**Background**

Hobby pilots and small survey teams who build their own quadcopters need a bare folding quadcopter frame with landing gear, 500 mm between opposite motors. A rigid frame of that size does not fit a car boot beside other gear. The buyer adds motors, electronics, battery and radio.

**Goals**

- Carry four 12-inch propellers, each giving 12.5 N of thrust.
- Fly at up to 2 kg take-off mass, with 0.5 kg of payload and a 0.4 kg battery.
- Fold by hand, without tools or loose parts and with the motor wiring connected. Folded, with propellers off, it fits a case of 310 x 310 x 300 mm.
- An arm left unlocked must not fold under thrust.
- A spread arm withstands a hand pressing down on its end with 50 N.
- Survive landings of 3 g and stand on a 20 degree slope.

**Constraints**

- Bare frame: 650 g at most.
- At least 110 mm free under the payload mounting, and 20 mm of height for speed controllers inside the body, which is reopened for wiring.
- Motors bolt on with M3 screws at 16, 19 or 25 mm spacing. Batteries are held by a 20 mm strap.
- Used outdoors, often from wet grass.
- 2,000 frames a year, at no more than 45 euros each for parts and assembly.
- The maker is a general hardware firm with machining, sheet-metal work, printing and plastics moulding. Its suppliers offer castings, extrusions, pressings, sheet, tube, rubber, foam and standard fasteners.

**Design reasoning**

**What the arms and legs must carry**

Four rotors give 50 N against a weight of 19.6 N, so full thrust is the flight case. The layout below puts each rotor 149 mm from its hinge: 12.5 N x 149 mm = 1.9 N m, upward. The hand is worse. 50 N near the outer end of the motor mount, 168 mm out, gives 8.4 N m downward. A 3 g landing at 2 kg is 59 N, or about 30 N on each of two skids.

**Folding down, not sideways**

Arms that swing sideways get in each other's way. With hinges 101 mm from the centre on the diagonals, a front arm swung back puts its motor 78 mm behind the centre, right at the rear hinge at 71 mm. Plug-in arms avoid that, but they are loose parts and break the wiring.

So the arms hinge downward beside the landing gear. The pivot is 190.5 mm above the floor and the arm reaches 173.5 mm beyond it, which leaves 17 mm below the folded arm.

The pivot lies 11 mm below the tube's axis. Thrust therefore presses the arm socket's back against the hinge root, with about 93 N some 20 mm above the pivot. The lock carries none of it, and an unlocked arm stays out while its rotor pulls.

**A lock that takes up its own play**

A cross pin needs clearance. With 0.1 mm at 26 mm above the pivot, the motor would move almost 0.6 mm. Wear and damp nylon would change that further.

Instead, a lever swings a hook over a lug on the socket. The hook's 25 mm arc is set 2 mm off the lever's axis, which makes a wedge of 4.6 degrees. It holds itself at any friction above 0.08, and each millimetre of swing takes up 0.08 mm. A sprung ball behind a 0.35 mm ridge stops a lever that shakes loose.

The hand load pulls on the hook with 8,400 / 26 = 323 N. The wedge also stays loaded for as long as the arm is out, and nylon would creep, so lever and lever post are aluminium 6061-T6, milled and turned, then anodised. Lug and root remain nylon; how much grip creep leaves them has to be tested. The post's pilot passes through the upper plate into the root, so the pull does not rest on screw friction.

**Plates and tubes: cost against a rough hand**

A moulded body shell would need a tool for a part about 190 mm long. Two flat plates, 26 mm apart with the hinge roots as spacers, need none. They are routed from 1.5 mm sheet, as are deck, tray and motor plates. Deck and tray are one design.

The arms are 16 x 14 mm tube, sawn and drilled. Carbon and epoxy would be the strong choice for sheet and tube. The 45 euro aim decides for phenolic laminate, finished carbon black; "carbon" in the product's name describes only that finish.

Thrust stresses the tube at the socket's mouth to 12.5 x 123.5 / 166 = 9 MPa, against the 50 MPa I allow. The hand does not fit. At the cross-screw hole, ignoring help from the socket, it gives 50 x 149.5 / 129 = 58 MPa. The hole's edge sees about three times the plain tube's stress, 3 x 50 x 149.5 / 166 = 135 MPa.

**Moulded joints, machined where they turn**

There are 8,000 hinge roots and 8,000 arm sockets a year. Milling them from aluminium would spend the cost aim on chips, so roots, sockets, tube clamps, leg sockets and tees are moulded in PA6-GF30. Moulding asks for 0.6 degrees of draft, even walls and cored pockets. The pivot holes are cut to 4 mm afterwards, and the arm sockets' cross holes and the leg sockets' flange holes are drilled.

The pivot is a bought 4 x 22 mm shoulder screw. Its lock nut draws the root's ears onto the socket, which removes side play and brakes a falling arm. Hinge and lever are worked by hand, so there are no drives.

Every tube seat is a slit collar closed by screws. The arm's cross screw also passes through the tube and pins it.

**Motor mount and wiring**

Two equal plates lie on two tube clamps, and four M2.5 screws draw the clamps shut. Slots let M3 screws sit at any spacing from 16 to 25 mm.

Motor leads drop through a window in the upper of these two plates and an 8 mm hole in the tube. They leave through the socket's rounded 12 mm mouth into the body, where they need about 25 mm of slack for folding.

**Legs that lean**

Vertical legs at the same body mounts would stand 52 mm from the centre line. With the centre of mass up to 200 mm high, that tips at about 15 degrees. Leaning the legs 24 degrees puts the skids 130 mm out.

A landing bends the leg at its socket by 30 x 65 = 1,950 N mm, or 12 MPa. If all 30 N lands on one foam sleeve, the 10 x 8 mm skid sees about 25 MPa beside the tee, and 30 x 96.5 / 58 = 50 MPa if it lands on the sleeve's outer end. The leg socket's flange shares a screw with each neighbouring hinge root, so the load does not hang on the free plate.

**Assembly and service**

Arms and legs are built first. A jig holds the motor seat level while its clamps are tightened. The arms are screwed to the lower plate, then tray posts and legs follow. The upper plate, lever posts and levers go on next, and tray and deck last.

The upper plate comes off for wiring, so its 16 screws, and the four that hold levers and lever posts, run into brass inserts. The lower plate stays on, and thread-forming screws do there. Screws, nuts, inserts, wave washers, ball plungers and rubber skid caps are bought.

**Check against the brief**

- 500 mm and 12-inch propellers: met, with 49 mm between neighbouring propellers.
- Thrust of 12.5 N: met in the tube, at about 29 MPa of the 50 allowed (3 x 12.5 x 130.5 / 166, at the cross-screw hole's edge), and in the motor plate, at about 15 MPa; body plates and moulded joints to be tested.
- Hand of 50 N: missed. The tube bears about 18 N before the hole's edge passes 50 MPa, and the upper plate about 30 N by an estimate still to be tested. Carbon and epoxy of about 450 MPa in the same sizes is the remedy for both, at a higher cost; moulded joints to be tested.
- Unlocked arm under thrust: met by the pivot's position.
- Folding by hand, wired, no loose parts: met by layout; lead wear to be tested.
- Folded size: met, 279 x 267 x 270 mm.
- Take-off mass, payload and 3 g landing: leg tubes meet it, at 24 MPa or less (30 x 132 / 166); skid tubes have no reserve at a sleeve's end and need a thicker wall; tray, body plates and moulded joints to be tested.
- 20 degree slope: met for tipping, about 30 degrees at the worst, fore and aft; grip on wet grass to be tested.
- Frame mass: met by estimate, about 570 g, though over my working budget of 520 g.
- Free height: met, 128 mm under the tray's screw heads. Electronics: met, 22.7 mm between screw heads.
- Strap: met, by 25 x 4 mm slots. Motor fittings: met in size, but the arm tube blocks a straight key to the motor's screws. The buyer must take the upper motor plate off, screw the motor to it and set the mount level again, without the jig. This stays open: a pin through tube and clamp, not in the model yet, must fix the level.
- Wet grass: missed as to rust; swelling to be tested. The wedge is there to take up swelling. The blackened steel screws, nuts and wave washers would rust and need a zinc-flake coat or stainless steel.
- 2,000 a year: met by choice of process. Cost: not costed; phenolic laminate, moulded joints and repeated plates serve it, but parts and assembly must be priced before release.

Two weak spots remain. A folded arm rests on the lower plate's edge only 5.25 mm from its pivot, so 50 N at its end becomes 1,600 N there, or 89 MPa. It must be lowered by hand and never used as a handle, and the stop has to move farther from the pivot. The motor mount holds its angle by clamping alone, so a crash can twist it until the pin is added.

design.py (build123d, millimetres) builds the pieces and their assembly, and ends with product, the parts list, where each made piece names the folder of its shop programs. Its other words: bodies: what moves as one, the first standing still; joins: how the copies of a body hold; joints: a tree, each at 0 in the pose drawn; after: joints that move first; holds_by: the pair that keeps a setting, or hand, or load; stops: copies that meet at the end of a range; followers: pushed along until they touch; order: each copy with the way it comes from, and how far; show: about six seconds of the product at work; carries: the load of its use; yearly: how many are made in a year; spec: the ratings, loads, sizes and flows of such a product; tools: tool points with their payload; tolerances: datums, sizes and fits that matter, by piece. Part 1 of 2:

FILE: design.py
"""Folding carbon quadcopter frame, 500 mm class: four arms hinge down, each held out by a swinging lock lever."""
from math import asin, atan2, cos, degrees, dist, radians, sin, tan

from build123d import *


# ---- Layout
ARM_ANGLES = (45, 135, 225, 315)
MOTOR_R = 250  # centre to rotor axis
HINGE_R = 101  # centre to arm hinge
LOCK_R = 75.5  # centre to lock lever's axis
FOLD = 90
SHEET = 1.5
LOWER_Z = 184.5  # underside of the lower centre plate
TUBE_D, TUBE_WALL = 16, 1  # arms and legs
SEAT_PLAY = 0.1  # in slit seats before clamping
SEAT_D = TUBE_D + SEAT_PLAY
DRAFT, SHUT_OFF = 0.6, 4  # moulded faces, and those at which the mould's halves shut on each other
LEAD, LONG_LEAD, BREAK = 0.4, 0.8, 0.3  # lead-in chamfers of tube seats, of those in clamp and tee, and of small holes

# ---- Screws, nuts and inserts by thread size
PITCH = {2.5: 0.45, 3: 0.5}
CLEAR = {2.5: 2.8, 3: 3.2}
CAP_HEAD = {2.5: (4.5, 2.5, 2)}  # ISO 4762: across, high, key
BUTTON_HEAD = {3: (5.7, 1.65, 2)}  # ISO 7380: across, high, key
BUTTON_FLANGE = (6.9, 0.6)  # ISO 7380-2 M3: across, thick
CAP_WASHER = (6, 0.5)  # ISO 10644 M2.5, captive: across, thick
WAVE_WASHER = (5.3, 10, 0.5)  # DIN 137 M5, 1 high when free: bore, across, thick
LOCK_NUT = {2.5: (5, 2, 2.75), 3: (5.5, 2.4, 4)}  # ISO 10511: across flats, hexagon, over all
TAPPING_D, TAPPING_HEAD, TAPPING_PILOT = 2.9, (5.5, 2.4), 2.3  # thread-forming screw: thread, head across and high, moulded hole
INSERT_WALL, INSERT_L = 0.5, 4
NUT_PLAY = 0.2  # in hexagon pockets

# ---- Centre plates; corners are (x, y, radius)
PLATE_END = [(13.5, 91, 10), (27.5, 99.5, 20), (58.5, 81, 20), (62, 72, 5), (81.5, 52.5, 2)]
PLATE_WAIST = [(71, 37, 6), (71, -28, 20)]
END_WINDOW = [(-16, 44, 3), (16, 44, 3), (23.5, 58.5, 1.5), (-23.5, 58.5, 1.5)]
WING_WINDOW = [(13, 68.5, 1.2), (29, 68.5, 4), (40, 78.5, 1.5), (33, 82.5, 2), (13, 71.5, 1.2)]
SIDE_WINDOW = [(28, -21, 3), (40, -33, 3), (40, 33, 3), (28, 21, 3)]
PEEP_WINDOW = [(51.5, -6, 1.2), (63.5, -1, 1.2), (51.5, 20, 1.2)]
CENTRE_HOLE_D = 12
RING_R, RING_SLOT, RING_SLOTS = 17.5, (10, 5), 6
MAST_HOLE_Y = 69
AERIAL_X, AERIAL_Y = 56, -22  # upper plate: a cross of slots on each side takes the foot of a satellite aerial
AERIAL_FROM, AERIAL_TO, AERIAL_SLOT_W, AERIAL_TIE_X = 4, 11.5, 2.6, 66.5  # the hole beside it takes a tie for the lead

# ---- Deck plate, which is also the battery tray
DECK_CORNER = [(25, 42.5, 2), (31, 56.5, 2), (38.5, 56.5, 2), (42, 50, 2)]
DECK_SLOT_W = 4
DECK_SLOTS = [(22.5, 12, 39), (30, 9, 35), (37, 3, 40)]  # x, from y, to y
DECK_MID_SLOT_L = 16
STRAP_Y, STRAP_PITCH, STRAP_L, STRAP_W = 27, 8, 25, 4  # 20 mm battery strap
BUCKLE_WINDOW, BUCKLE_EYE, BUCKLE_EYE_X = (11, 7), (4, 7), 9.5
VENT_FROM, VENT_TO, VENT_W, VENTS, VENT_HUB_D = 4.5, 13, 3, 8, 4
CORNER_R = 1.2  # routed windows

# ---- Posts of deck and tray
POST_X, POST_Y, POST_L = 36, 49, 53
POST_D, POST_END, POST_WAIST_D, POST_RAMP = 6.5, 10, 5, 1.5
POST_THREAD, POST_DRILLED, MOUTH_D = 6, 8, 3.6

# ---- Hinge root; the origin is on the pivot, x points out along the arm
ROOT_W, ROOT_H, ROOT_L = 30, 26, 20
STOP_X = -5  # the face that the socket bears on
EAR_R, EAR_GAP, EAR_BLEND = 4.5, 15, 2.5
ROOT_FRONT_WALL, ROOT_SIDE_WALL, ROOT_BOSS_R = 3, 2.5, 4
ROOT_SCREW_X, ROOT_SCREW_Y = (-21, -10), 11
INSERT_SEAT, BOSS_CORE_D, TAPPING_DEPTH, LOWER_SCREW_L = 5, 3.5, 9, 9.5
TONGUE_X, TONGUE_W, TONGUE_CORNER = -2.5, 14, 0.5  # the lower plate reaches out between the ears: its edge stops the folded arm
PEG_D, PEG_L, PEG_PLAY = 2.2, 1.2, 0.4  # one under each side places the root on the lower plate
BRIDGE_T, BRIDGE_H, BRIDGE_BOSS_D, ARCH_W = 4.5, 8.5, 9, 13  # carries the lever post over the motor leads
PILOT_SEAT = 3
CABLE_WAY_D, CABLE_WAY_EDGE = 12, 1.2  # radius of the edges that the motor leads are drawn over

# ---- Pivot: a shoulder screw in reamed holes; its lock nut draws the ears onto the knuckle, which brakes the arm
PIVOT_D, PIVOT_L, PIVOT_THREAD_L, PIVOT_HEAD = 4, 22, 5, (6, 3, 2)  # head: across, high, key
PIVOT_PLAY, PIVOT_CORED_D = 0.03, 3.6  # the shoulder is f9; the holes as moulded
PIVOT_NUT_Y, PIVOT_DRAW = 11, 0.5  # the nut's seat, and how far the shoulder ends short of it
PIVOT_RECESS_D = 6.2

# ---- Arm socket, about the same origin
AXIS_UP = 11  # tube axis above the pivot
SOCKET_W, SOCKET_H, SOCKET_CORNER_D, MOUTH_X = 22, 21, 25, 25.5
COLLAR_L, COLLAR_PROUD, COLLAR_EDGE = 2, 0.4, 0.6
TUBE_SEAT_X = -2
SLIT_W, SLIT_X = 1, 8
KNUCKLE_W, EAR_PLAY = 13.7, 0.4
THRUST_FACE_D, SIDE_PLAY = 7.6, 0.05  # bosses on the knuckle, and their play before the nut is tightened
HEEL_X, HEEL_W = 6.5, 12  # a square corner on the knuckle, which lands on the lower plate's tongue
LUG_W, LUG_BEVEL, LUG_BLEND = 9, (1.6, 2.6), 1.2
LUG_GRIP = 0.03  # the hook is wedged this far into the lug, and keeps the arm pressed on its stop
LUG_GAP = 0.25  # under the lever
LUG_RAMP = (1.5, 0.8)  # lifts the detent ball onto a ridge
RIDGE_Y, RIDGE_H = -2, 0.35  # the ridge's 45 degree flank, behind which the ball drops

# ---- Cross screw: it passes through socket and tube into a flanged brass insert, and draws both slits shut
CROSS_SCREW_X, CROSS_SCREW_L = 18.5, 22
CROSS_FLANGE_D, CROSS_FLANGE_T = 4.5, 0.6
CROSS_INSERT_L, CROSS_HOLE_D = 3, 2.7  # the hole is the tube's

# ---- Lock lever and its post; the origin is on its axis, in its underside
LEVER_HUB_D, LEVER_BAR_W, LEVER_RIB_W, LEVER_TAIL, LEVER_H, LEVER_BLEND = 10, 7.5, 5, 7, 8.5, 2.1
HEAD_FROM, HEAD_R, HEAD_W, HEAD_H, HEAD_CORNER = 20.5, 29.5, 12, 2.5, 2
HOOK_R, HOOK_DROP = 25, 5  # the hook swings just clear of the upper plate
HOOK_OFFSET = 2  # of the hook's arc from the lever's axis: a self-locking wedge of 4.6 degrees, which takes up scatter and wear
DETENT_X = 22.5
LEVER_BORE, LEVER_WEB, LEVER_RECESS_D, LEVER_SCREW_L = 5, 6.5, 7.3, 22
LEVER_POST_D, LEVER_RISE = 7, 5.6  # rise: from the upper plate to the lever's underside
SPIGOT_D, PILOT_L, LEVER_POST_EDGE = 4.95, 4.3, 0.3  # spigot for the lever; the same below, through the plate into the root
WAVE_GAP = 0.65  # the wave washer's fitted height, at which it holds the lever wherever it is left
SPIGOT_BAND, WEB_BAND = 0.02, 0.05  # plus or minus, on the spigot's length and the hub's web
PLUNGER_D, PLUNGER_L, PLUNGER_BALL_D, PLUNGER_STROKE = 3, 7, 2, 0.7  # smooth ball plunger, pressed in flush
PLUNGER_GRIP, PLUNGER_DRILLED = 0.01, (2.8, 7.5)

# ---- Motor box; the origin is on the rotor axis
MOTOR_PLATE_X, MOTOR_PLATE_NOSE, MOTOR_PLATE_END_W, MOTOR_PLATE_W = (-24, 22), 24.5, 29, 32.5
MOTOR_HOLE_D, MOTOR_SLOT_W, MOTOR_SPACING = 10, 3.2, (16, 25)  # M3 motor seats of 16, 19 and 25 mm
LEAD_WINDOW_X, LEAD_WINDOW = -16, (4, 11)
TIE_WINDOW = [(18, -4.5, 1.2), (21.5, -9, 1.1), (21.5, 9, 1.1), (18, 4.5, 1.2)]
CLAMP_X, CLAMP_SCREW_Y = (-21, 19), 11.5
CLAMP_T, CLAMP_W, CLAMP_H = 6, 29, 23
CLAMP_SLIT_W, CLAMP_TURNS = 1, (0, 180, 180, 0)  # on each arm the slits face aft
CLAMP_CORE, CLAMP_CORE_Y, CLAMP_CORE_DEPTH = (2.2, 3.2), 6.8, 3.5  # pockets under the plates keep the wall even
LEAD_HOLE_X, LEAD_HOLE_D = -13, 8  # lets the motor leads into the tube
BOX_SCREW_L = 30

# ---- Landing gear
LEG_LEAN, LEG_TUBE_L = 24, 172
SKID_X, SKID_D, SKID_L = 130, 10, 264
FOAM_D, FOAM_L, FOAM_Y, FOAM_RIBS, FOAM_GROOVE_W, FOAM_GROOVE_DEPTH, FOAM_EDGE = 19, 96, 19, 6, 3, 1, 1.5
CAP_D, CAP_L, CAP_FLOOR, CAP_EDGE = 11.5, 16, 1.5, 2.5
FOAM_GRIP, CAP_GRIP = 1, 0.5  # their bores are this much smaller than the skid
TEE_D, TEE_H, TEE_FLOOR, TEE_CROSS_D, TEE_CROSS_L, TEE_SLIT_W = 20, 30, 13, 14, 37, 1
TEE_GRIP = 0.05  # the slit seat is this much smaller than the skid and springs over it, since the leg keeps the slit from closing far
PINCH_D, PINCH_OUT, PINCH_HALF, PINCH_SCREW_L = 6.5, 13, 4.2, 12  # clamping ears of tee and leg socket
TEE_EAR_Z, TEE_SCREW_Z = 25.5, 9
TEE_CORE, TEE_CORE_Y, TEE_CORE_Z = (7, 2.6), 4.6, 7  # two pockets under the leg keep the wall even
LEG_SCREW_X, LEG_SCREW_Y = (46, 66), 24
FLANGE_T, FLANGE_MARGIN, LEG_SCREW_L = 4, 5.5, 12
FLANGE_REACH, FLANGE_END_W, HIP_SCREW_L = 54, 20, 13  # its ends lie under the hinge roots and share a screw with each
SLEEVE_D, SLEEVE_L, SLEEVE_CORE_D, SLEEVE_FLOOR = 21, 32, 13, 2
SLEEVE_SLIT_W, SLEEVE_SLIT_FROM, SLEEVE_SCREWS = 1.5, 15, (20.5, 28.5)
GUSSET_T, GUSSET_L = (3, 2.2), (28, 4)  # at the middle and at the tip

# ---- Worked out
SLOPE = tan(radians(DRAFT))
ROOT_Z = LOWER_Z + SHEET
PIVOT_Z = ROOT_Z + EAR_R
UPPER_Z = ROOT_Z + ROOT_H
TOP_Z = UPPER_Z + SHEET
LEVER_Z = TOP_Z + LEVER_RISE
TRAY_Z = LOWER_Z - POST_L - SHEET
DECK_Z = TOP_Z + POST_L
SKID_Z = FOAM_D / 2
LEG_X = SKID_X - (LOWER_Z - SKID_Z) * tan(radians(LEG_LEAN))
LEG_SEAT = (LOWER_Z - SKID_Z) / cos(radians(LEG_LEAN)) - TEE_FLOOR - LEG_TUBE_L
MOTOR_X = MOTOR_R - HINGE_R
LOCK_X = LOCK_R - HINGE_R
PIVOT_HEAD_Y = PIVOT_L + PIVOT_DRAW - PIVOT_NUT_Y
ROOT_TOP = ROOT_H - EAR_R
ARCH_Z = ROOT_TOP - BRIDGE_H
ARM_TUBE_L = MOTOR_X + CLAMP_X[1] + CLAMP_T / 2 - TUBE_SEAT_X
SOCKET_TOP = AXIS_UP + SOCKET_H / 2
SOCKET_BOTTOM = AXIS_UP - SOCKET_H / 2
LUG_TOP = LEVER_Z - PIVOT_Z - LUG_GAP
LEVER_POST_H = LEVER_RISE - WAVE_GAP
LEVER_POST_L = LEVER_RISE + LEVER_WEB
BALL_PRELOAD = PLUNGER_STROKE - LUG_GAP - RIDGE_H  # pressed in so far behind the ridge
BASE = (Align.CENTER, Align.CENTER, Align.MIN)
HANG = (Align.CENTER, Align.CENTER, Align.MAX)


def turned(x, y, angle):
    """The point (x, y) turned about the origin."""
    c, s = cos(radians(angle)), sin(radians(angle))
    return x * c - y * s, x * s + y * c


POSTS = [(POST_X, POST_Y), (-POST_X, POST_Y), (-POST_X, -POST_Y), (POST_X, -POST_Y)]
ROOT_SCREWS = [(x, side * ROOT_SCREW_Y) for x in ROOT_SCREW_X for side in (1, -1)]
ROOT_PEGS = [(sum(ROOT_SCREW_X) / 2, side * (ROOT_W - ROOT_SIDE_WALL) / 2) for side in (1, -1)]
TONGUE_FOOT = PLATE_END[3][:2]  # on one side of the arm; the other is its mirror image
TONGUE_TIP = [(*turned(HINGE_R + TONGUE_X, side * TONGUE_W / 2, ARM_ANGLES[0]), TONGUE_CORNER) for side in (1, -1)]
LOWER_END = [*PLATE_END[:3], (*TONGUE_FOOT, CORNER_R), *TONGUE_TIP, (*TONGUE_FOOT[::-1], CORNER_R), PLATE_END[4]]
LEG_SCREWS = [(x - LEG_X, side * LEG_SCREW_Y) for x in LEG_SCREW_X for side in (1, -1)]
HIP_X, HIP_Y = turned(HINGE_R + ROOT_SCREW_X[0], -ROOT_SCREW_Y, ARM_ANGLES[0])  # the root screw nearest a leg
HIP_SCREWS = [(HIP_X - LEG_X, side * HIP_Y) for side in (1, -1)]
HIP_SEAT = FLANGE_T - SLOPE * (HIP_Y - LEG_SCREW_Y - FLANGE_MARGIN)
LEG_NUT_SEAT = FLANGE_T + SLOPE * FLANGE_MARGIN
LOWER_SCREWS = [[p for p in ROOT_SCREWS if p != (ROOT_SCREW_X[0], side * ROOT_SCREW_Y)] for side in (-1, 1, -1, 1)]  # each root's other three
BOX_SCREWS = [(x, side * CLAMP_SCREW_Y) for x in CLAMP_X for side in (1, -1)]
TEE_EARS = [(PINCH_OUT, TEE_EAR_Z), (-PINCH_OUT, TEE_EAR_Z)]
PLATE_HOLES = [
    *POSTS,
    *[turned(HINGE_R + x, y, a) for a in ARM_ANGLES for x, y in ROOT_SCREWS],
    (0, MAST_HOLE_Y),
    (0, -MAST_HOLE_Y),
]
LOWER_HOLES = [*PLATE_HOLES, *[turned(LEG_X + x, y, a) for a in (0, 180) for x, y in LEG_SCREWS]]
UPPER_HOLES = [*PLATE_HOLES, *[(side * x, AERIAL_Y) for side in (1, -1) for x in (AERIAL_X, AERIAL_TIE_X)]]
LEG_AXIS = Plane((0, 0, 0), x_dir=(0, 1, 0), z_dir=(sin(radians(LEG_LEAN)), 0, -cos(radians(LEG_LEAN))))  # y points outward


def rounded(corners):
    """A polygon whose corners (x, y, radius) are filleted."""
    with BuildSketch(mode=Mode.PRIVATE) as shape:
        with BuildLine():
            Polyline([c[:2] for c in corners], close=True)
        make_face()
        for x, y, radius in corners:
            fillet(shape.vertices().sort_by_distance((x, y, 0))[0], radius)
    face = shape.face()
    return face if face.normal_at().Z > 0 else -face


def flipped(corners, sx, sy):
    """Corners mirrored about the axes, still in their sense of rotation."""
    return [(sx * x, sy * y, r) for x, y, r in corners][:: sx * sy]


def half_turn(corners):
    """The same outline twice, half a turn apart."""
    return [rounded(corners), rounded(flipped(corners, -1, -1))]


def centre_blank(end, holes):
    """What both centre plates share."""
    right = [*end, *PLATE_WAIST, *flipped(end, 1, -1)]
    with BuildPart(mode=Mode.PRIVATE) as plate:
        with BuildSketch():
            add(rounded(right + flipped(right, -1, 1)))
            for window in (END_WINDOW, WING_WINDOW, flipped(WING_WINDOW, -1, 1)):
                add(half_turn(window), mode=Mode.SUBTRACT)
            with PolarLocations(RING_R, RING_SLOTS):
                SlotOverall(*RING_SLOT, rotation=90, mode=Mode.SUBTRACT)
        extrude(amount=SHEET)
        Hole(CENTRE_HOLE_D / 2)
        with PolarLocations(LOCK_R, len(ARM_ANGLES), start_angle=ARM_ANGLES[0]):
            Hole(LEVER_BORE / 2)  # for the lever posts' pilots
        with Locations(*holes):
            Hole(CLEAR[3] / 2)
    return plate.part


def make_centre_plate():
    # the lower one; it has no windows at its sides, where it carries legs and tray
    with BuildPart() as plate:
        add(centre_blank(LOWER_END, LOWER_HOLES))
        with PolarLocations(HINGE_R, len(ARM_ANGLES), start_angle=ARM_ANGLES[0]), Locations(*ROOT_PEGS):
            Hole((PEG_D + PEG_PLAY) / 2)
    return plate.part


def make_upper_plate():
    with BuildPart() as plate:
        add(centre_blank(PLATE_END, UPPER_HOLES))
        with BuildSketch():
            add([*half_turn(SIDE_WINDOW), rounded(PEEP_WINDOW), rounded(flipped(PEEP_WINDOW, -1, 1))])
            with Locations((AERIAL_X, AERIAL_Y), (-AERIAL_X, AERIAL_Y)), PolarLocations((AERIAL_FROM + AERIAL_TO) / 2, 4, start_angle=45):
                SlotOverall(AERIAL_TO - AERIAL_FROM, AERIAL_SLOT_W)
        extrude(amount=SHEET, mode=Mode.SUBTRACT)
    return plate.part


def make_deck_plate():
    right = [*DECK_CORNER, *flipped(DECK_CORNER, 1, -1)]
    with BuildPart() as plate:
        with BuildSketch():
            add(rounded(right + flipped(right, -1, 1)))
            for x, start, end in DECK_SLOTS:
                with GridLocations(2 * x, start + end, 2, 2):
                    SlotOverall(end - start, DECK_SLOT_W, rotation=90, mode=Mode.SUBTRACT)
            with GridLocations(2 * DECK_SLOTS[0][0], 0, 2, 1):
                SlotOverall(DECK_MID_SLOT_L, DECK_SLOT_W, rotation=90, mode=Mode.SUBTRACT)
            with GridLocations(0, 2 * STRAP_Y, 1, 2):
                RectangleRounded(*BUCKLE_WINDOW, CORNER_R, mode=Mode.SUBTRACT)
                with GridLocations(2 * BUCKLE_EYE_X, 0, 2, 1):
                    RectangleRounded(*BUCKLE_EYE, CORNER_R, mode=Mode.SUBTRACT)
                with GridLocations(0, 2 * STRAP_PITCH, 1, 2):
                    RectangleRounded(STRAP_L, STRAP_W, CORNER_R, mode=Mode.SUBTRACT)
            with PolarLocations((VENT_FROM + VENT_TO) / 2, VENTS):
                SlotOverall(VENT_TO - VENT_FROM, VENT_W, mode=Mode.SUBTRACT)
        extrude(amount=SHEET)
        Hole(VENT_HUB_D / 2)
        with Locations(*POSTS):
            Hole(CLEAR[3] / 2)
    return plate.part


def make_motor_plate():
    (back, front), end = MOTOR_PLATE_X, MOTOR_PLATE_END_W / 2
    with BuildPart() as plate:
        with BuildSketch() as outline:
            with BuildLine():
                ThreePointArc((back, -end), (0, -MOTOR_PLATE_W / 2), (front, -end))
                ThreePointArc((front, -end), (MOTOR_PLATE_NOSE, 0), (front, end))
                ThreePointArc((front, end), (0, MOTOR_PLATE_W / 2), (back, end))
                Line((back, end), (back, -end))
            make_face()
            fillet(outline.vertices(), CORNER_R)
            with PolarLocations(sum(MOTOR_SPACING) / 4, 4, start_angle=45):
                SlotCenterToCenter((MOTOR_SPACING[1] - MOTOR_SPACING[0]) / 2, MOTOR_SLOT_W, mode=Mode.SUBTRACT)
            with Locations((LEAD_WINDOW_X, 0)):
                RectangleRounded(*LEAD_WINDOW, CORNER_R, mode=Mode.SUBTRACT)
            add(rounded(TIE_WINDOW), mode=Mode.SUBTRACT)
        extrude(amount=SHEET)
        Hole(MOTOR_HOLE_D / 2)
        with Locations(*BOX_SCREWS):
            Hole(CLEAR[2.5] / 2)
    return plate.part


def make_post():
    r, waist = POST_D / 2, POST_WAIST_D / 2
    with BuildPart() as post:
        with BuildSketch(Plane.XZ):
            Polygon(
                (0, 0), (r, 0), (r, POST_END), (waist, POST_END + POST_RAMP),
                (waist, POST_L - POST_END - POST_RAMP), (r, POST_L - POST_END), (r, POST_L), (0, POST_L), align=None,
            )
        revolve(axis=Axis.Z)
        ends = post.edges().filter_by(GeomType.CIRCLE).sort_by(Axis.Z)
        chamfer([ends[0], ends[-1]], LEAD)
        with Locations(Plane.XY.offset(POST_L), -Plane.XY):
            Cylinder(3 / 2, POST_THREAD, align=HANG, mode=Mode.SUBTRACT)
            CounterSinkHole((3 - PITCH[3]) / 2, MOUTH_D / 2, POST_DRILLED, 90)
    return post.part


def drafted(profile, length, angle=DRAFT):
    """A profile on XY, extruded up and narrowed by the mould's draft."""
    with BuildPart(mode=Mode.PRIVATE) as prism:
        extrude(profile, amount=length, dir=(0, 0, 1))
        draft(prism.faces().filter_by(Plane.XY, reverse=True), Plane.XY, angle)
    return prism.part


def ear_profile(play):
    """An ear from the side, blended up into the root's face; with play, the room that the socket leaves for it."""
    r, face = EAR_R + play, STOP_X - EAR_PLAY + play
    with BuildSketch(mode=Mode.PRIVATE) as profile:
        Circle(r)
        Rectangle(ROOT_L, 2 * r, align=(Align.MAX, Align.CENTER))
        with Locations((face, 0)):
            Rectangle(ROOT_FRONT_WALL, r + 2 * EAR_BLEND, align=(Align.MAX, Align.MIN))
        fillet(profile.vertices().sort_by_distance((face, r, 0))[0], EAR_BLEND)
    return profile.sketch


def make_hinge_root(reamed=True):
    back, half = STOP_X - ROOT_L, ROOT_W / 2
    (rear, front), wall, boss = ROOT_SCREW_X, half - ROOT_SIDE_WALL, ROOT_SCREW_Y - ROOT_BOSS_R
    # two sides with two screw bosses each; the motor leads run between them, where no face closes on them
    side = [
        (STOP_X, half, 1), (back, half, 1), (back, boss, ROOT_BOSS_R - 0.5), (rear + ROOT_BOSS_R, boss, ROOT_BOSS_R - 0.5), (rear + ROOT_BOSS_R, wall, 1),
        (front - ROOT_BOSS_R, wall, 1), (front - ROOT_BOSS_R, boss, ROOT_BOSS_R - 0.5), (STOP_X, boss, CABLE_WAY_EDGE),
    ]
    with BuildSketch() as plan:
        add([rounded(side), rounded(flipped(side, 1, -1))])
        with Locations((back, 0)):
            Rectangle(BRIDGE_T, 2 * wall, align=(Align.MIN, Align.CENTER))
    with BuildSketch() as sill_plan:
        with Locations((STOP_X, 0)):
            Rectangle(ROOT_FRONT_WALL, 2 * ROOT_SCREW_Y, align=(Align.MAX, Align.CENTER))
    with BuildPart() as root:
        add([drafted(plan.sketch, EAR_R), drafted(sill_plan.sketch, EAR_R)])
        mirror(about=Plane.XY, mode=Mode.REPLACE)
        add(drafted(plan.sketch, ROOT_TOP))
        # a rounded sill ties the sides in front, and a bridge with the lever post's boss behind
        with BuildPart() as sill:
            add(drafted(sill_plan.sketch, EAR_R))
            fillet(sill.edges().group_by(Axis.Z)[-1].filter_by(Axis.Y), CABLE_WAY_EDGE)
        with Locations((LOCK_X, 0, ARCH_Z)):
            Cone(BRIDGE_BOSS_D / 2 + SLOPE * BRIDGE_H, BRIDGE_BOSS_D / 2, BRIDGE_H, align=BASE)
        add(root_arch(), mode=Mode.SUBTRACT)
        # two ears under the socket
        with BuildPart():
            with BuildSketch(mode=Mode.PRIVATE) as ear:
                Rectangle(2 * (ROOT_FRONT_WALL - STOP_X), ROOT_W)
            add(drafted(ear.sketch, EAR_R + EAR_BLEND))
            mirror(about=Plane.XY)
            with BuildSketch(Plane.XZ.offset(EAR_GAP / 2)):
                add(ear_profile(0))
            extrude(amount=half, mode=Mode.INTERSECT)
            mirror(about=Plane.XZ)
        add(root_fork(), mode=Mode.SUBTRACT)
        # two pegs for the lower plate
        with Locations((0, 0, -EAR_R)), Locations(*ROOT_PEGS):
            Cylinder(PEG_D / 2, PEG_L, align=HANG)
        chamfer(root.edges().group_by(Axis.Z)[0], BREAK)
        # each boss takes a thread-forming screw below, and an insert above, since the upper plate comes off for the wiring
        with Locations(*ROOT_SCREWS):
            with Locations((0, 0, ROOT_TOP)):
                Cone(BOSS_CORE_D / 2 - SLOPE * (ROOT_H - TAPPING_DEPTH), BOSS_CORE_D / 2, ROOT_H - TAPPING_DEPTH, align=HANG, mode=Mode.SUBTRACT)
                CounterSinkHole(3 / 2 + INSERT_WALL, 3 / 2 + INSERT_WALL + BREAK, INSERT_SEAT, 90)
            with Locations(Plane.XY.offset(-EAR_R).reverse()):
                mouth, tip = (TAPPING_PILOT + SLOPE * TAPPING_DEPTH) / 2, (TAPPING_PILOT - SLOPE * TAPPING_DEPTH) / 2
                Cone(tip, mouth, TAPPING_DEPTH, align=HANG, mode=Mode.SUBTRACT)
                Cone(tip, CLEAR[3] / 2, CLEAR[3] / 2 - tip, align=HANG, mode=Mode.SUBTRACT)
        # the post's pilot from above; its screw pulls an insert up against a shoulder
        with Locations((LOCK_X, 0, ROOT_TOP)):
            Hole(CLEAR[3] / 2, BRIDGE_H)
            CounterSinkHole(LEVER_BORE / 2, LEVER_BORE / 2 + BREAK, PILOT_SEAT, 90)
        with Locations(Pos(LOCK_X, 0, ARCH_Z) * Rot(180, 0, 0)):
            CounterSinkHole(3 / 2 + INSERT_WALL, 3 / 2 + INSERT_WALL + BREAK, INSERT_L, 90)
        add(root_pivot_hole(PIVOT_D if reamed else PIVOT_CORED_D), mode=Mode.SUBTRACT)
    return root.part


def root_arch():
    """The way for the motor leads under the bridge; all its sides lean, since the mould's halves shut on them."""
    front, back, high = STOP_X - ROOT_L + BRIDGE_T, LOCK_X - BRIDGE_BOSS_D / 2 - 1, ARCH_Z + EAR_R + 1
    with BuildPart(mode=Mode.PRIVATE) as arch:
        with BuildSketch(Plane.XY.offset(ARCH_Z)):
            with Locations((front, 0)):
                Rectangle(front - back, ARCH_W, align=(Align.MAX, Align.CENTER))
        extrude(amount=-high, taper=-SHUT_OFF)
    return arch.part


def root_fork():
    """The room for the knuckle: its sides are square, since they grip it, and flare to lead it in."""
    gap = EAR_GAP / 2
    with BuildPart(mode=Mode.PRIVATE) as fork:
        with BuildSketch(Plane.XZ):
            Circle(-STOP_X)
            Rectangle(-2 * STOP_X, EAR_R + EAR_BLEND, align=(Align.CENTER, Align.MIN))
            Rectangle(-STOP_X, -2 * STOP_X, align=(Align.MIN, Align.CENTER))
        extrude(amount=gap, both=True)
        with BuildSketch():
            Polygon((EAR_R - 2 * LEAD, gap), (EAR_R - 2 * LEAD, -gap), (EAR_R + 2 * LEAD, -gap - 2 * LEAD), (EAR_R + 2 * LEAD, gap + 2 * LEAD), align=None)
        extrude(amount=EAR_R, both=True)
    return fork.part


def root_pivot_hole(d, reach=ROOT_W):
    """The pivot hole, with a recess for the screw's head and a pocket that holds its nut."""
    with BuildPart(mode=Mode.PRIVATE) as hole:
        Cylinder(d / 2, ROOT_W, rotation=(90, 0, 0))
        with Locations(Plane.XZ.reverse().offset(PIVOT_HEAD_Y)):
            Cylinder(PIVOT_RECESS_D / 2, reach, align=BASE)
            Cone(PIVOT_CORED_D / 2, PIVOT_D / 2 + BREAK, (PIVOT_D - PIVOT_CORED_D) / 2 + BREAK, align=HANG)
        with BuildSketch(Plane.XZ.offset(PIVOT_NUT_Y)):
            RegularPolygon((LOCK_NUT[3][0] + NUT_PLAY) / 2, 6, major_radius=False)
        extrude(amount=reach)
    return hole.part


def make_arm_socket(drilled=True):
    half, start = SOCKET_W / 2, STOP_X - 1
    with BuildPart() as socket:
        # the body, and the collar at its mouth
        for x, proud in ((start, 0), (MOUTH_X - COLLAR_L, COLLAR_PROUD)):
            side, ridge = half + proud, SOCKET_H / 2 + proud
            eaves = ridge - SLOPE * side
            with BuildSketch(Plane.YZ.offset(x)):
                with Locations((0, AXIS_UP)):
                    Polygon((side, -eaves), (side, eaves), (0, ridge), (-side, eaves), (-side, -eaves), (0, -ridge), align=None)
                    Circle(SOCKET_CORNER_D / 2 + proud, mode=Mode.INTERSECT)
            extrude(amount=MOUTH_X - x)
        fillet(socket.edges().group_by(Axis.X)[-1], COLLAR_EDGE)
        # room for the root's ears
        with BuildSketch(Plane.XZ):
            add(ear_profile(EAR_PLAY))
        extrude(amount=half, both=True, mode=Mode.SUBTRACT)
        # knuckle, with its heel and a thrust boss on each side
        with BuildSketch(mode=Mode.PRIVATE) as knuckle:
            Circle(EAR_R)
            with Locations((-EAR_R, EAR_PLAY)):
                Rectangle(2 * EAR_R + 1, EAR_R + EAR_BLEND, align=(Align.MIN, Align.MIN))
        with BuildSketch(mode=Mode.PRIVATE) as heel:
            with Locations((0, TONGUE_X)):
                Rectangle(HEEL_X, EAR_R, align=(Align.MIN, Align.MIN))
        for profile, width in ((knuckle, KNUCKLE_W), (heel, HEEL_W)):
            cheek = Plane.XZ * drafted(profile.sketch, width / 2)
            add([cheek, cheek.mirror(Plane.XZ)])
        with Locations(Plane.XZ.offset(KNUCKLE_W / 2), Plane.XZ.reverse().offset(KNUCKLE_W / 2)):
            Cone(THRUST_FACE_D / 2 + LEAD, THRUST_FACE_D / 2, (EAR_GAP - SIDE_PLAY - KNUCKLE_W) / 2, align=BASE)
        # lug: an arc like the hook's, bevelled so that the hook draws the arm home
        with BuildPart():
            with BuildSketch(Plane.XY.offset(SOCKET_TOP - 1)):
                with Locations((LOCK_X, HOOK_OFFSET)):
                    Circle(HOOK_R + LUG_GRIP)
                nose, edge, (back, inward) = LOCK_X + HOOK_R + LUG_GRIP, LUG_W / 2, LUG_BEVEL
                Polygon(
                    (start, -edge), (nose - back, -edge), (nose, inward - edge), (nose, edge - inward), (nose - back, edge), (start, edge),
                    align=None, mode=Mode.INTERSECT,
                )
            extrude(amount=LUG_TOP - SOCKET_TOP + 2)
            add(over_lug(), mode=Mode.SUBTRACT)
        foot = socket.edges().filter_by_position(Axis.Z, SOCKET_TOP - LEAD, SOCKET_TOP + 0.01).filter_by_position(Axis.X, start + 1, 0)
        fillet(foot.filter_by(lambda e: abs(e.center().Y) < LUG_W / 2 + 0.01), LUG_BLEND)
        # the back leans like the root's face
        split(bisect_by=Plane((STOP_X, 0, 0), z_dir=(1, 0, SLOPE)))
        add(socket_bore(), mode=Mode.SUBTRACT)
        if drilled:
            with Locations((CROSS_SCREW_X, 0, SOCKET_TOP)):
                CounterBoreHole(CLEAR[2.5] / 2, 2.5 / 2 + INSERT_WALL, SOCKET_H / 2)
        add(socket_flare(), mode=Mode.SUBTRACT)
        # both slits run out through the mouth, so that the cross screw can close them
        with BuildSketch(Plane.YZ.offset(SLIT_X)):
            with Locations((0, AXIS_UP)):
                inner, outer = SLIT_W / 2 - SLOPE * TUBE_D / 2, SLIT_W / 2 + SLOPE * (SOCKET_W - TUBE_D / 2)
                Polygon((SOCKET_W, -outer), (SOCKET_W, outer), (0, inner), (-SOCKET_W, outer), (-SOCKET_W, -outer), (0, -inner), align=None)
        extrude(amount=MOUTH_X, mode=Mode.SUBTRACT)
        face = (EAR_GAP - SIDE_PLAY) / 2
        with Locations(Plane.XZ.offset(face), Plane.XZ.reverse().offset(face)):
            CounterSinkHole((PIVOT_D if drilled else PIVOT_CORED_D) / 2, PIVOT_D / 2 + BREAK, face, 90)
    return socket.part


def socket_bore():
    """The tube's seat with its lead-in, and the way for the motor leads."""
    r, way = SEAT_D / 2, CABLE_WAY_D / 2
    with BuildPart(mode=Mode.PRIVATE) as bore:
        with BuildSketch(Plane.XY.offset(AXIS_UP)):
            Polygon(
                (STOP_X - 1, 0), (MOUTH_X, 0), (MOUTH_X, r + LEAD), (MOUTH_X - LEAD, r),
                (TUBE_SEAT_X, r), (TUBE_SEAT_X, way), (STOP_X - 1, way), align=None,
            )
        revolve(axis=Axis((0, 0, AXIS_UP), (1, 0, 0)))
    return bore.part


def socket_flare():
    """The rounded mouth through which the motor leads leave."""
    way, edge, back = CABLE_WAY_D / 2, CABLE_WAY_EDGE, STOP_X - SLOPE * SOCKET_TOP
    with BuildPart(mode=Mode.PRIVATE) as flare:
        with BuildSketch(Plane.XY.offset(AXIS_UP)):
            with Locations((back, 0)):
                Rectangle(edge, way + edge, align=(Align.MIN, Align.MIN))
            with Locations((back + edge, way + edge)):
                Circle(edge, mode=Mode.SUBTRACT)
        revolve(axis=Axis((0, 0, AXIS_UP), (1, 0, 0)))
    return flare.part


def over_lug():
    """The room over the lug: the detent ball climbs the ramp, crosses the ridge and drops behind it."""
    edge, (run, rise), reach = LUG_W / 2, LUG_RAMP, -STOP_X + 2
    with BuildPart(mode=Mode.PRIVATE) as room:
        with BuildSketch(Plane.YZ * Pos(0, LUG_TOP - SLOPE * (LOCK_X + DETENT_X))):
            Polygon(
                (-edge, -rise), (run - edge, 0), (RIDGE_Y, 0), (RIDGE_Y + RIDGE_H, -RIDGE_H), (edge, -RIDGE_H), (edge, 2), (-edge, 2), align=None,
            )
        extrude(amount=reach, dir=(-1, 0, -SLOPE))
    return room.part


def lever_rib():
    """Hub, tail and finger rib in plan."""
    with BuildSketch(mode=Mode.PRIVATE) as rib:
        Circle(LEVER_HUB_D / 2)
        SlotCenterPoint((DETENT_X / 2, 0), (DETENT_X, 0), LEVER_RIB_W)
        RectangleRounded(2 * LEVER_TAIL, LEVER_RIB_W, CORNER_R)
        fillet(rib.vertices().filter_by(lambda v: abs(v.X) < LEVER_HUB_D / 2 - 0.1), LEVER_BLEND)
    return rib.sketch


def lever_plan():
    """The same with bar and head."""
    with BuildSketch(mode=Mode.PRIVATE) as plan:
        with Locations((HEAD_FROM, 0)):
            Rectangle(HEAD_R, HEAD_W, align=(Align.MIN, Align.CENTER))
        Circle(HEAD_R, mode=Mode.INTERSECT)
        fillet(plan.vertices().filter_by_position(Axis.X, HOOK_R, HEAD_R - 0.1), HEAD_CORNER)
        Rectangle(HOOK_R, LEVER_BAR_W, align=(Align.MIN, Align.CENTER))
        add(lever_rib())
        fillet(plan.vertices().filter_by(lambda v: abs(abs(v.Y) - LEVER_BAR_W / 2) < 0.01 and v.X > 0), LEVER_BLEND)
    return plan.sketch


def make_lock_lever():
    with BuildPart() as lever:
        extrude(lever_plan(), amount=HEAD_H)
        extrude(lever_plan(), amount=-HOOK_DROP)
        # the hook's face; its offset arc closes on the lug as the lever swings home
        with BuildSketch():
            with Locations((0, HOOK_OFFSET)):
                Circle(HOOK_R)
        extrude(amount=-HOOK_DROP, mode=Mode.SUBTRACT)
        extrude(lever_rib(), amount=LEVER_H)
        with Locations((0, 0, LEVER_H)):
            CounterBoreHole(LEVER_BORE / 2, LEVER_RECESS_D / 2, LEVER_H - LEVER_WEB)
        with Locations(Plane.XY.reverse()):
            CounterSinkHole(LEVER_BORE / 2, LEVER_BORE / 2 + BREAK, LEVER_WEB, 90)
        with Locations(Pos(DETENT_X, 0, 0) * Rot(180, 0, 0)):
            Hole(PLUNGER_DRILLED[0] / 2, PLUNGER_DRILLED[1])
            CounterSinkHole((PLUNGER_D - PLUNGER_GRIP) / 2, PLUNGER_D / 2 + BREAK, PLUNGER_L, 90)
    return lever.part


def make_lever_post():
    with BuildPart() as post:
        Cylinder(LEVER_POST_D / 2, LEVER_POST_H, align=BASE)
        Cylinder(SPIGOT_D / 2, LEVER_POST_L, align=BASE)
        Cylinder(SPIGOT_D / 2, PILOT_L, align=HANG)
        ends = post.edges().filter_by(GeomType.CIRCLE).sort_by(Axis.Z)
        chamfer([ends[0], ends[-1]], LEVER_POST_EDGE)
        Hole(CLEAR[3] / 2)
    return post.part


def tube(d, length):
    with BuildPart(mode=Mode.PRIVATE) as stock:
        with BuildSketch():
            Circle(d / 2)
            Circle(d / 2 - TUBE_WALL, mode=Mode.SUBTRACT)
        extrude(amount=length)
    return stock.part


def make_arm_tube():
    """It runs out along z; -x is up."""
    with BuildPart() as arm:
        add(tube(TUBE_D, ARM_TUBE_L))
        with Locations(Plane.YZ):
            with Locations((0, CROSS_SCREW_X - TUBE_SEAT_X)):
                Hole(CROSS_HOLE_D / 2)
            with Locations((0, MOTOR_X + LEAD_HOLE_X - TUBE_SEAT_X)):
                Cylinder(LEAD_HOLE_D / 2, TUBE_D, align=HANG, mode=Mode.SUBTRACT)  # upper wall only
    return arm.part


def make_leg_tube():
    return tube(TUBE_D, LEG_TUBE_L)


def make_skid_tube():
    return tube(SKID_D, SKID_L)


def make_tube_clamp():
    """A collar that is slit toward +y; the tube runs along x through the origin, and enters from -x."""
    with BuildPart() as clamp:
        with BuildSketch():
            RectangleRounded(CLAMP_T, CLAMP_W, LEAD * 2)
        extrude(amount=CLAMP_H / 2, taper=DRAFT)
        with GridLocations(0, 2 * CLAMP_SCREW_Y, 1, 2):
            Cone(CLEAR[2.5] / 2, CLEAR[2.5] / 2 + SLOPE * CLAMP_H / 2, CLAMP_H / 2, align=BASE, mode=Mode.SUBTRACT)
        with BuildSketch(Plane.XY.offset(CLAMP_H / 2)):
            with GridLocations(0, 2 * CLAMP_CORE_Y, 1, 2):
                RectangleRounded(*CLAMP_CORE, 2 * LEAD)
        extrude(amount=-CLAMP_CORE_DEPTH, taper=DRAFT, mode=Mode.SUBTRACT)
        mirror(about=Plane.XY)
        add(clamp_seat(), mode=Mode.SUBTRACT)
    return clamp.part


def clamp_seat(reach=CLAMP_T):
    """The tube's seat with its lead-in, and the slit."""
    r, face, slit = SEAT_D / 2, CLAMP_T / 2, CLAMP_SLIT_W / 2
    with BuildPart(mode=Mode.PRIVATE) as seat:
        with BuildSketch():
            Polygon((-reach, 0), (face, 0), (face, r), (LONG_LEAD - face, r), (-face, r + LONG_LEAD), (-reach, r + LONG_LEAD), align=None)
        revolve(axis=Axis.X)
        with BuildSketch(Plane.XZ):
            wide = slit + SLOPE * (face + reach)
            Polygon((face, -slit), (face, slit), (-reach, wide), (-reach, -wide), align=None)
        extrude(amount=-CLAMP_W / 2 - 1)
    return seat.part


def make_tee():
    """The skid runs along y through the origin, the leg up z. One slit opens both seats, and three screws draw it shut."""
    with BuildPart() as tee:
        with BuildSketch(Plane.XZ):
            Polygon((0, 0), (TEE_CROSS_D / 2 - 0.2, 0), (TEE_D / 2, TEE_FLOOR), (TEE_D / 2, TEE_H), (0, TEE_H), align=None)
        revolve(axis=Axis.Z)
        Cylinder(TEE_CROSS_D / 2, TEE_CROSS_L, rotation=(90, 0, 0))
        for side in (1, -1):
            with BuildSketch(Plane.YZ):
                with Locations((0, TEE_EAR_Z)):
                    SlotCenterToCenter(2 * PINCH_OUT, PINCH_D)
            extrude(amount=side * PINCH_HALF, taper=2 * DRAFT)
            # either pocket takes the middle screw's head or its nut
            with BuildSketch(Plane.YZ.offset(side * PINCH_HALF)):
                with Locations((0, TEE_SCREW_Z)):
                    RegularPolygon((LOCK_NUT[2.5][0] + NUT_PLAY) / 2, 6, major_radius=False)
            extrude(amount=side * TEE_D / 2, taper=-DRAFT, mode=Mode.SUBTRACT)
        add([tee_leg_seat(), tee_skid_seat()], mode=Mode.SUBTRACT)
        with Locations(Plane.YZ), Locations(*TEE_EARS, (0, TEE_SCREW_Z)):
            Hole(CLEAR[2.5] / 2)
    return tee.part


def tee_leg_seat(reach=TEE_H + 1):
    """The leg's seat with its lead-in, the pockets under it, and the slit, which runs down into the skid's seat."""
    r, slit = SEAT_D / 2, TEE_SLIT_W / 2
    with BuildPart(mode=Mode.PRIVATE) as seat:
        with BuildSketch(Plane.XZ):
            Polygon((0, TEE_FLOOR), (r, TEE_FLOOR), (r, TEE_H - LONG_LEAD), (r + LONG_LEAD, TEE_H), (r + LONG_LEAD, reach), (0, reach), align=None)
        revolve(axis=Axis.Z)
        with BuildSketch(Plane.XY.offset(TEE_FLOOR)):
            with GridLocations(0, 2 * TEE_CORE_Y, 1, 2):
                RectangleRounded(*TEE_CORE, 2 * LEAD)
        extrude(amount=TEE_CORE_Z - TEE_FLOOR, taper=DRAFT)
        with BuildSketch(Plane.XZ):
            Polygon((-slit, 0), (slit, 0), (slit + SLOPE * reach, reach), (-slit - SLOPE * reach, reach), align=None)
        extrude(amount=TEE_CROSS_L / 2 + 1, both=True)
    return seat.part


def tee_skid_seat(reach=TEE_CROSS_L):
    """The skid's seat, with a lead-in at each end."""
    r, end = (SKID_D - TEE_GRIP) / 2, TEE_CROSS_L / 2
    with BuildPart(mode=Mode.PRIVATE) as seat:
        with BuildSketch():
            half = [(0, reach), (r + LEAD, reach), (r + LEAD, end), (r, end - LEAD)]
            Polygon(*[(x, -y) for x, y in half], *half[::-1], align=None)
        revolve(axis=Axis.Y)
    return seat.part


def make_leg_socket(drilled=True):
    """The origin is where the leg's axis meets the lower plate."""
    middle, width = sum(LEG_SCREW_X) / 2 - LEG_X, LEG_SCREW_X[1] - LEG_SCREW_X[0] + 2 * FLANGE_MARGIN
    reach, knee = FLANGE_REACH, LEG_SCREW_Y + FLANGE_MARGIN
    side_view = Plane((0, 0, 0), x_dir=LEG_AXIS.z_dir, z_dir=LEG_AXIS.x_dir)  # x down the leg, y inward
    with BuildPart() as socket:
        with BuildSketch(LEG_AXIS.offset(SLEEVE_L)):
            Circle(SLEEVE_D / 2)
        extrude(amount=-SLEEVE_L - SLEEVE_D / 2)
        for side in (1, -1):
            with BuildSketch(side_view):
                Rectangle(2 * GUSSET_L[0], GUSSET_T[0])
            with BuildSketch(side_view.offset(side * LEG_SCREW_Y)):
                Rectangle(2 * GUSSET_L[1], GUSSET_T[1])
            loft()
            with BuildSketch(side_view):
                with Locations((sum(SLEEVE_SCREWS) / 2, PINCH_OUT - PINCH_D / 4)):
                    RectangleRounded(SLEEVE_SCREWS[1] - SLEEVE_SCREWS[0] + PINCH_D, 1.5 * PINCH_D, PINCH_D / 2 - 0.1)
            extrude(amount=side * PINCH_HALF, taper=2 * DRAFT)
        split(bisect_by=Plane.XY, keep=Keep.BOTTOM)
        with BuildPart():
            with BuildSketch(Plane.YZ.offset(middle)):
                thin, thick = FLANGE_T - SLOPE * (reach - knee), FLANGE_T + SLOPE * knee
                Polygon((-reach, 0), (-reach, -thin), (0, -thick), (reach, -thin), (reach, 0), align=None)
            extrude(amount=width, both=True)
            with BuildSketch():
                with Locations((middle, 0)):
                    end = [(width / 2, reach), (width / 2 - FLANGE_END_W, reach), (-width / 2, knee)]
                    outline = [(width / 2 + SLOPE * reach, 0), *end, (-width / 2 - SLOPE * knee, 0), *[(x, -y) for x, y in end[::-1]]]
                    add(rounded([(x, y, FLANGE_MARGIN) for x, y in outline]))
            extrude(amount=-2 * FLANGE_T, mode=Mode.INTERSECT)
        add(leg_socket_bore(), mode=Mode.SUBTRACT)
        with Locations(side_view), Locations(*[(along, PINCH_OUT) for along in SLEEVE_SCREWS]):
            Hole(CLEAR[2.5] / 2)
        if drilled:
            with Locations(*LEG_SCREWS, *HIP_SCREWS):
                Hole(CLEAR[3] / 2, FLANGE_T + 1)
    return socket.part


def leg_socket_bore():
    """The leg's seat with its lead-in, shoulder and slit."""
    r, core = SEAT_D / 2, SLEEVE_CORE_D / 2
    with BuildPart(mode=Mode.PRIVATE) as bore:
        with BuildSketch(Plane((0, 0, 0), x_dir=LEG_AXIS.z_dir, z_dir=LEG_AXIS.x_dir)):
            Polygon(
                (-SLEEVE_D, 0), (SLEEVE_L, 0), (SLEEVE_L, r + LEAD), (SLEEVE_L - LEAD, r),
                (LEG_SEAT, r), (LEG_SEAT, core), (-SLEEVE_D, core), align=None,
            )
        revolve(axis=Axis((0, 0, 0), LEG_AXIS.z_dir))
        split(bisect_by=Plane.XY.offset(-SLEEVE_FLOOR), keep=Keep.BOTTOM)
        with BuildSketch(LEG_AXIS.offset(SLEEVE_SLIT_FROM)):
            Rectangle(SLEEVE_SLIT_W, SLEEVE_D, align=(Align.CENTER, Align.MAX))
        extrude(amount=SLEEVE_L - SLEEVE_SLIT_FROM, taper=-DRAFT)
    return bore.part


def make_foam_sleeve():
    with BuildPart() as sleeve:
        Cylinder(FOAM_D / 2, FOAM_L, align=BASE)
        fillet(sleeve.edges().filter_by(GeomType.CIRCLE), FOAM_EDGE)
        Hole((SKID_D - FOAM_GRIP) / 2)
        with Locations(*[(0, 0, k * FOAM_L / FOAM_RIBS) for k in range(1, FOAM_RIBS)]):
            Torus(FOAM_D / 2 - FOAM_GROOVE_DEPTH + FOAM_GROOVE_W / 2, FOAM_GROOVE_W / 2, mode=Mode.SUBTRACT)
    return sleeve.part


# ---- Bought parts
def make_skid_cap():
    with BuildPart() as cap:
        Cylinder(CAP_D / 2, CAP_L, align=BASE)
        fillet(cap.edges().sort_by(Axis.Z)[-1], CAP_EDGE)
        Cylinder((SKID_D - CAP_GRIP) / 2, CAP_L - CAP_FLOOR, align=BASE, mode=Mode.SUBTRACT)
    return cap.part


def make_cap_screw(d, length):
    across, high, key = CAP_HEAD[d]
    with BuildPart() as screw:
        Cylinder(across / 2, high, align=BASE)
        Cylinder(d / 2, length, align=HANG)
        ends = screw.edges().filter_by(GeomType.CIRCLE).sort_by(Axis.Z)
        chamfer([ends[0], ends[-1]], d / 10)
        with BuildSketch(Plane.XY.offset(high)):
            RegularPolygon(key / 2, 6, major_radius=False)
        extrude(amount=-0.55 * high, mode=Mode.SUBTRACT)
    return screw.part


def make_button_screw(d, length):
    across, high, key = BUTTON_HEAD[d]
    with BuildPart() as screw:
        with BuildSketch(Plane.XZ):
            with BuildLine():
                Polyline((0.6 * key, high), (0, high), (0, -length), (0.4 * d, -length), (d / 2, d / 10 - length), (d / 2, 0), (across / 2, 0), (across / 2, 0.15 * high))
                RadiusArc((across / 2, 0.15 * high), (0.6 * key, high), -across / 2)
            make_face()
        revolve(axis=Axis.Z)
        with BuildSketch(Plane.XY.offset(high)):
            RegularPolygon(key / 2, 6, major_radius=False)
        extrude(amount=-0.6 * high, mode=Mode.SUBTRACT)
    return screw.part


def make_tapping_screw(length):
    (across, high), r = TAPPING_HEAD, TAPPING_D / 2
    with BuildPart() as screw:
        with BuildSketch(Plane.XZ) as section:
            Polygon((0, high), (0, -length), (r / 5, -length), (r, 0.8 * TAPPING_D - length), (r, 0), (across / 2, 0), (across / 2, high), align=None)
            fillet(section.vertices().sort_by_distance((across / 2, high, 0))[0], high / 2)
        revolve(axis=Axis.Z)
        with BuildSketch(Plane.XY.offset(high)):
            Rectangle(TAPPING_D, TAPPING_D / 4)
            Rectangle(TAPPING_D / 4, TAPPING_D)
        extrude(amount=-0.6 * high, mode=Mode.SUBTRACT)
    return screw.part


def make_lock_nut(d):
    flats, hexagon, high = LOCK_NUT[d]
    with BuildPart() as nut:
        with BuildSketch():
            RegularPolygon(flats / 2, 6, major_radius=False)
        extrude(amount=hexagon)
        Cylinder(0.47 * flats, high, align=BASE)
        fillet(nut.edges().sort_by(Axis.Z)[-1], d / 7)
        Hole(d / 2)
    return nut.part


def make_insert(d, length):
    with BuildPart() as insert:
        Cylinder(d / 2 + INSERT_WALL, length, align=HANG)
        Hole(d / 2)
    return insert.part


def make_cross_insert():
    with BuildPart() as insert:
        Cylinder(CROSS_FLANGE_D / 2, CROSS_FLANGE_T, align=HANG)
        Cylinder(2.5 / 2 + INSERT_WALL, CROSS_INSERT_L, align=HANG)
        Hole(2.5 / 2)
    return insert.part


def make_lever_screw():
    with BuildPart() as screw:
        add(make_button_screw(3, LEVER_SCREW_L))
        Cylinder(BUTTON_FLANGE[0] / 2, BUTTON_FLANGE[1], align=BASE)
    return screw.part


def make_cross_screw():
    with BuildPart() as screw:
        with Locations((0, 0, CAP_WASHER[1])):
            add(make_cap_screw(2.5, CROSS_SCREW_L))
        Cylinder(CAP_WASHER[0] / 2, CAP_WASHER[1], align=BASE)
    return screw.part

def make_pivot_screw():
    across, high, key = PIVOT_HEAD
    with BuildPart() as screw:
        Cylinder(across / 2, high, align=BASE)
        Cylinder((PIVOT_D - PIVOT_PLAY) / 2, PIVOT_L, align=HANG)
        chamfer(screw.edges().filter_by(GeomType.CIRCLE).sort_by(Axis.Z)[0], BREAK / 2)
        Cylinder(3 / 2, PIVOT_L + PIVOT_THREAD_L, align=HANG)
        ends = screw.edges().filter_by(GeomType.CIRCLE).sort_by(Axis.Z)
        chamfer([ends[0], ends[-1]], BREAK)
        with BuildSketch(Plane.XY.offset(high)):
            RegularPolygon(key / 2, 6, major_radius=False)
        extrude(amount=-0.55 * high, mode=Mode.SUBTRACT)
    return screw.part


def make_wave_washer():
    bore, across, thick = WAVE_WASHER
    with BuildPart() as washer:
        Cylinder(across / 2, thick, align=BASE)
        Hole(bore / 2)
    return washer.part


def make_plunger_body():
    r = PLUNGER_BALL_D / 2
    with BuildPart() as body:
        Cylinder(PLUNGER_D / 2, PLUNGER_L, align=HANG)
        chamfer(body.edges().filter_by(GeomType.CIRCLE), 0.2)
        Cylinder(r - 0.01, PLUNGER_STROKE, align=HANG, mode=Mode.SUBTRACT)  # the rolled lip keeps the ball
        with Locations((0, 0, -0.1)):
            Cylinder(r + 0.05, 0.8 * PLUNGER_L, align=HANG, mode=Mode.SUBTRACT)
    return body.part


def make_plunger_ball():
    with BuildPart() as ball:
        with Locations((0, 0, PLUNGER_STROKE - PLUNGER_BALL_D / 2)):
            Sphere(PLUNGER_BALL_D / 2)
    return ball.part


# ---- Places
OVER = Rot(180, 0, 0)
HINGES = [Rot(0, 0, a) * Pos(HINGE_R, 0, PIVOT_Z) for a in ARM_ANGLES]
LOCKS = [Rot(0, 0, a) * Pos(LOCK_R, 0, LEVER_Z) for a in ARM_ANGLES]
BOXES = [hinge * Pos(MOTOR_X, 0, AXIS_UP) for hinge in HINGES]
HIPS = [Rot(0, 0, a) * Pos(LEG_X, 0, LOWER_Z) for a in (0, 180)]
LEGS = [hip * Rot(0, -LEG_LEAN, 0) for hip in HIPS]  # z up the leg, x outward
SKIDS = [Rot(0, 0, a) * Pos(SKID_X, 0, SKID_Z) * Rot(0, -LEG_LEAN, 0) for a in (0, 180)]
ALONG_Y = [Rot(-90, 0, 0), Rot(90, 0, 0)]  # z toward +y, toward -y

if __name__ == "__main__":
    centre_plate, upper_plate, deck_plate, motor_plate, post = make_centre_plate(), make_upper_plate(), make_deck_plate(), make_motor_plate(), make_post()
    hinge_root, arm_socket, lock_lever, lever_post = make_hinge_root(), make_arm_socket(), make_lock_lever(), make_lever_post()
    arm_tube, leg_tube, skid_tube, tube_clamp = make_arm_tube(), make_leg_tube(), make_skid_tube(), make_tube_clamp()
    leg_socket, tee, foam_sleeve, skid_cap = make_leg_socket(), make_tee(), make_foam_sleeve(), make_skid_cap()
    plate_screw, leg_screw, lever_screw, cross_screw = make_button_screw(3, 6), make_button_screw(3, LEG_SCREW_L), make_lever_screw(), make_cross_screw()
    root_screw, hip_screw = make_tapping_screw(LOWER_SCREW_L), make_tapping_screw(HIP_SCREW_L)
    pivot_screw, large_nut, wave_washer = make_pivot_screw(), make_lock_nut(3), make_wave_washer()
    box_screw, pinch_screw, small_nut = make_cap_screw(2.5, BOX_SCREW_L), make_cap_screw(2.5, PINCH_SCREW_L), make_lock_nut(2.5)
    insert, cross_insert = make_insert(3, INSERT_L), make_cross_insert()
    plunger_body, plunger_ball = make_plunger_body(), make_plunger_ball()
    assembly = Compound(children=[
        Pos(0, 0, LOWER_Z) * centre_plate,  # Centre plate-1
        Pos(0, 0, UPPER_Z) * upper_plate,  # Upper plate-1
        Pos(0, 0, TRAY_Z) * deck_plate,  # Deck plate-1
        Pos(0, 0, DECK_Z) * deck_plate,  # Deck plate-2
        *[Pos(x, y, z) * post for z in (TRAY_Z + SHEET, TOP_Z) for x, y in POSTS],  # Post
        *[Pos(x, y, z) * plate_screw for z in (ROOT_Z, DECK_Z + SHEET) for x, y in POSTS],  # Post screw
        *[Pos(x, y, z) * OVER * plate_screw for z in (TRAY_Z, UPPER_Z) for x, y in POSTS],  # Post screw
        *[at * hinge_root for at in HINGES],  # Hinge root
        *[at * Pos(x, y, ROOT_TOP) * insert for at in HINGES for x, y in ROOT_SCREWS],  # Insert
        *[at * Pos(LOCK_X, 0, ARCH_Z) * OVER * insert for at in HINGES],  # Insert
        *[at * Pos(x, y, TOP_Z - PIVOT_Z) * plate_screw for at in HINGES for x, y in ROOT_SCREWS],  # Plate screw
        *[at * Pos(x, y, LOWER_Z - PIVOT_Z) * OVER * root_screw for at, screws in zip(HINGES, LOWER_SCREWS) for x, y in screws],  # Root screw
        *[at * ALONG_Y[0] * Pos(0, 0, PIVOT_HEAD_Y) * pivot_screw for at in HINGES],  # Pivot screw
        *[at * ALONG_Y[1] * Pos(0, 0, PIVOT_NUT_Y) * large_nut for at in HINGES],  # Pivot nut
        *[at * arm_socket for at in HINGES],  # Arm socket
        *[at * Pos(CROSS_SCREW_X, 0, SOCKET_TOP + CROSS_FLANGE_T) * cross_insert for at in HINGES],  # Cross insert
        *[at * Pos(CROSS_SCREW_X, 0, SOCKET_BOTTOM) * OVER * cross_screw for at in HINGES],  # Cross screw
        *[at * Pos(TUBE_SEAT_X, 0, AXIS_UP) * Rot(0, 90, 0) * arm_tube for at in HINGES],  # Arm tube
        *[at * Pos(0, 0, z) * motor_plate for at in BOXES for z in (CLAMP_H / 2, -CLAMP_H / 2 - SHEET)],  # Motor plate
        *[at * Pos(x, 0, 0) * Rot(turn, 0, 0) * tube_clamp for at, turn in zip(BOXES, CLAMP_TURNS) for x in CLAMP_X],  # Tube clamp
        *[at * Pos(x, y, CLAMP_H / 2 + SHEET) * box_screw for at in BOXES for x, y in BOX_SCREWS],  # Motor box screw
        *[at * Pos(x, y, -CLAMP_H / 2 - SHEET) * OVER * small_nut for at in BOXES for x, y in BOX_SCREWS],  # Lock nut
        *[at * Pos(0, 0, TOP_Z - LEVER_Z) * lever_post for at in LOCKS],  # Lever post
        *[at * Pos(0, 0, -WAVE_GAP) * wave_washer for at in LOCKS],  # Wave washer
        *[at * Pos(0, 0, LEVER_WEB) * lever_screw for at in LOCKS],  # Lever screw
        *[at * lock_lever for at in LOCKS],  # Lock lever
        *[at * Pos(DETENT_X, 0, 0) * OVER * plunger_body for at in LOCKS],  # Plunger body
        *[at * Pos(DETENT_X, 0, BALL_PRELOAD) * OVER * plunger_ball for at in LOCKS],  # Plunger ball
        *[at * leg_socket for at in HIPS],  # Leg socket
        *[at * Pos(x, y, SHEET) * leg_screw for at in HIPS for x, y in LEG_SCREWS],  # Leg screw
        *[at * Pos(x, y, -LEG_NUT_SEAT) * OVER * large_nut for at in HIPS for x, y in LEG_SCREWS],  # Leg nut
        *[at * Pos(x, y, -HIP_SEAT) * OVER * hip_screw for at in HIPS for x, y in HIP_SCREWS],  # Hip screw
        *[at * Pos(-PINCH_OUT, PINCH_HALF, -z) * ALONG_Y[0] * pinch_screw for at in LEGS for z in SLEEVE_SCREWS],  # Pinch screw
        *[at * Pos(-PINCH_OUT, -PINCH_HALF, -z) * ALONG_Y[1] * small_nut for at in LEGS for z in SLEEVE_SCREWS],  # Lock nut
        *[at * Pos(0, 0, TEE_FLOOR) * leg_tube for at in SKIDS],  # Leg tube
        *[at * tee for at in SKIDS],  # Tee
        *[at * Pos(PINCH_HALF, y, z) * Rot(0, 90, 0) * pinch_screw for at in SKIDS for y, z in TEE_EARS],  # Pinch screw
        *[at * Pos(-PINCH_HALF, y, z) * Rot(0, -90, 0) * small_nut for at in SKIDS for y, z in TEE_EARS],  # Lock nut
        *[at * Pos(PINCH_HALF, 0, TEE_SCREW_Z) * Rot(0, 90, 0) * pinch_screw for at in SKIDS],  # Pinch screw
        *[at * Pos(-PINCH_HALF, 0, TEE_SCREW_Z) * Rot(0, -90, 90) * small_nut for at in SKIDS],  # Lock nut
        *[at * ALONG_Y[0] * Pos(0, 0, -SKID_L / 2) * skid_tube for at in SKIDS],  # Skid tube
        *[at * way * Pos(0, 0, FOAM_Y) * foam_sleeve for at in SKIDS for way in ALONG_Y],  # Foam sleeve
        *[at * way * Pos(0, 0, SKID_L / 2 + CAP_FLOOR - CAP_L) * skid_cap for at in SKIDS for way in ALONG_Y],  # Skid cap
    ])


# ---- The product
def copies(name, *numbers):
    return [f"{name}-{n}" for n in numbers]


def batch(name, k, count, skip=0):
    """The k-th run of count copies, after the first skip."""
    return copies(name, *range(skip + k * count + 1, skip + (k + 1) * count + 1))


def point(place, *at):
    return [round(v, 3) for v in (place * Pos(*at)).position]


def way(place, *along):
    return [round(v, 4) for v in (place * Pos(*along)).position - place.position]


def put(what, come_from, travel):
    return {"put": what if isinstance(what, list) else [what], "from": come_from, "travel": travel}


UP, DOWN = [0, 0, 1], [0, 0, -1]
ARMS, SIDES = range(4), range(2)


def lever_range(k):
    """A lever swings open until its bar meets the deck post beside it, and shut until its hook wedges on the lug."""
    x, y = turned(*POSTS[k], -ARM_ANGLES[k])
    bearing = degrees(atan2(y, x - LOCK_R)) % 360
    short = degrees(asin((POST_D + LEVER_BAR_W) / 2 / dist((x, y), (LOCK_R, 0))))
    return [round(bearing + short - 360, 1), 0]
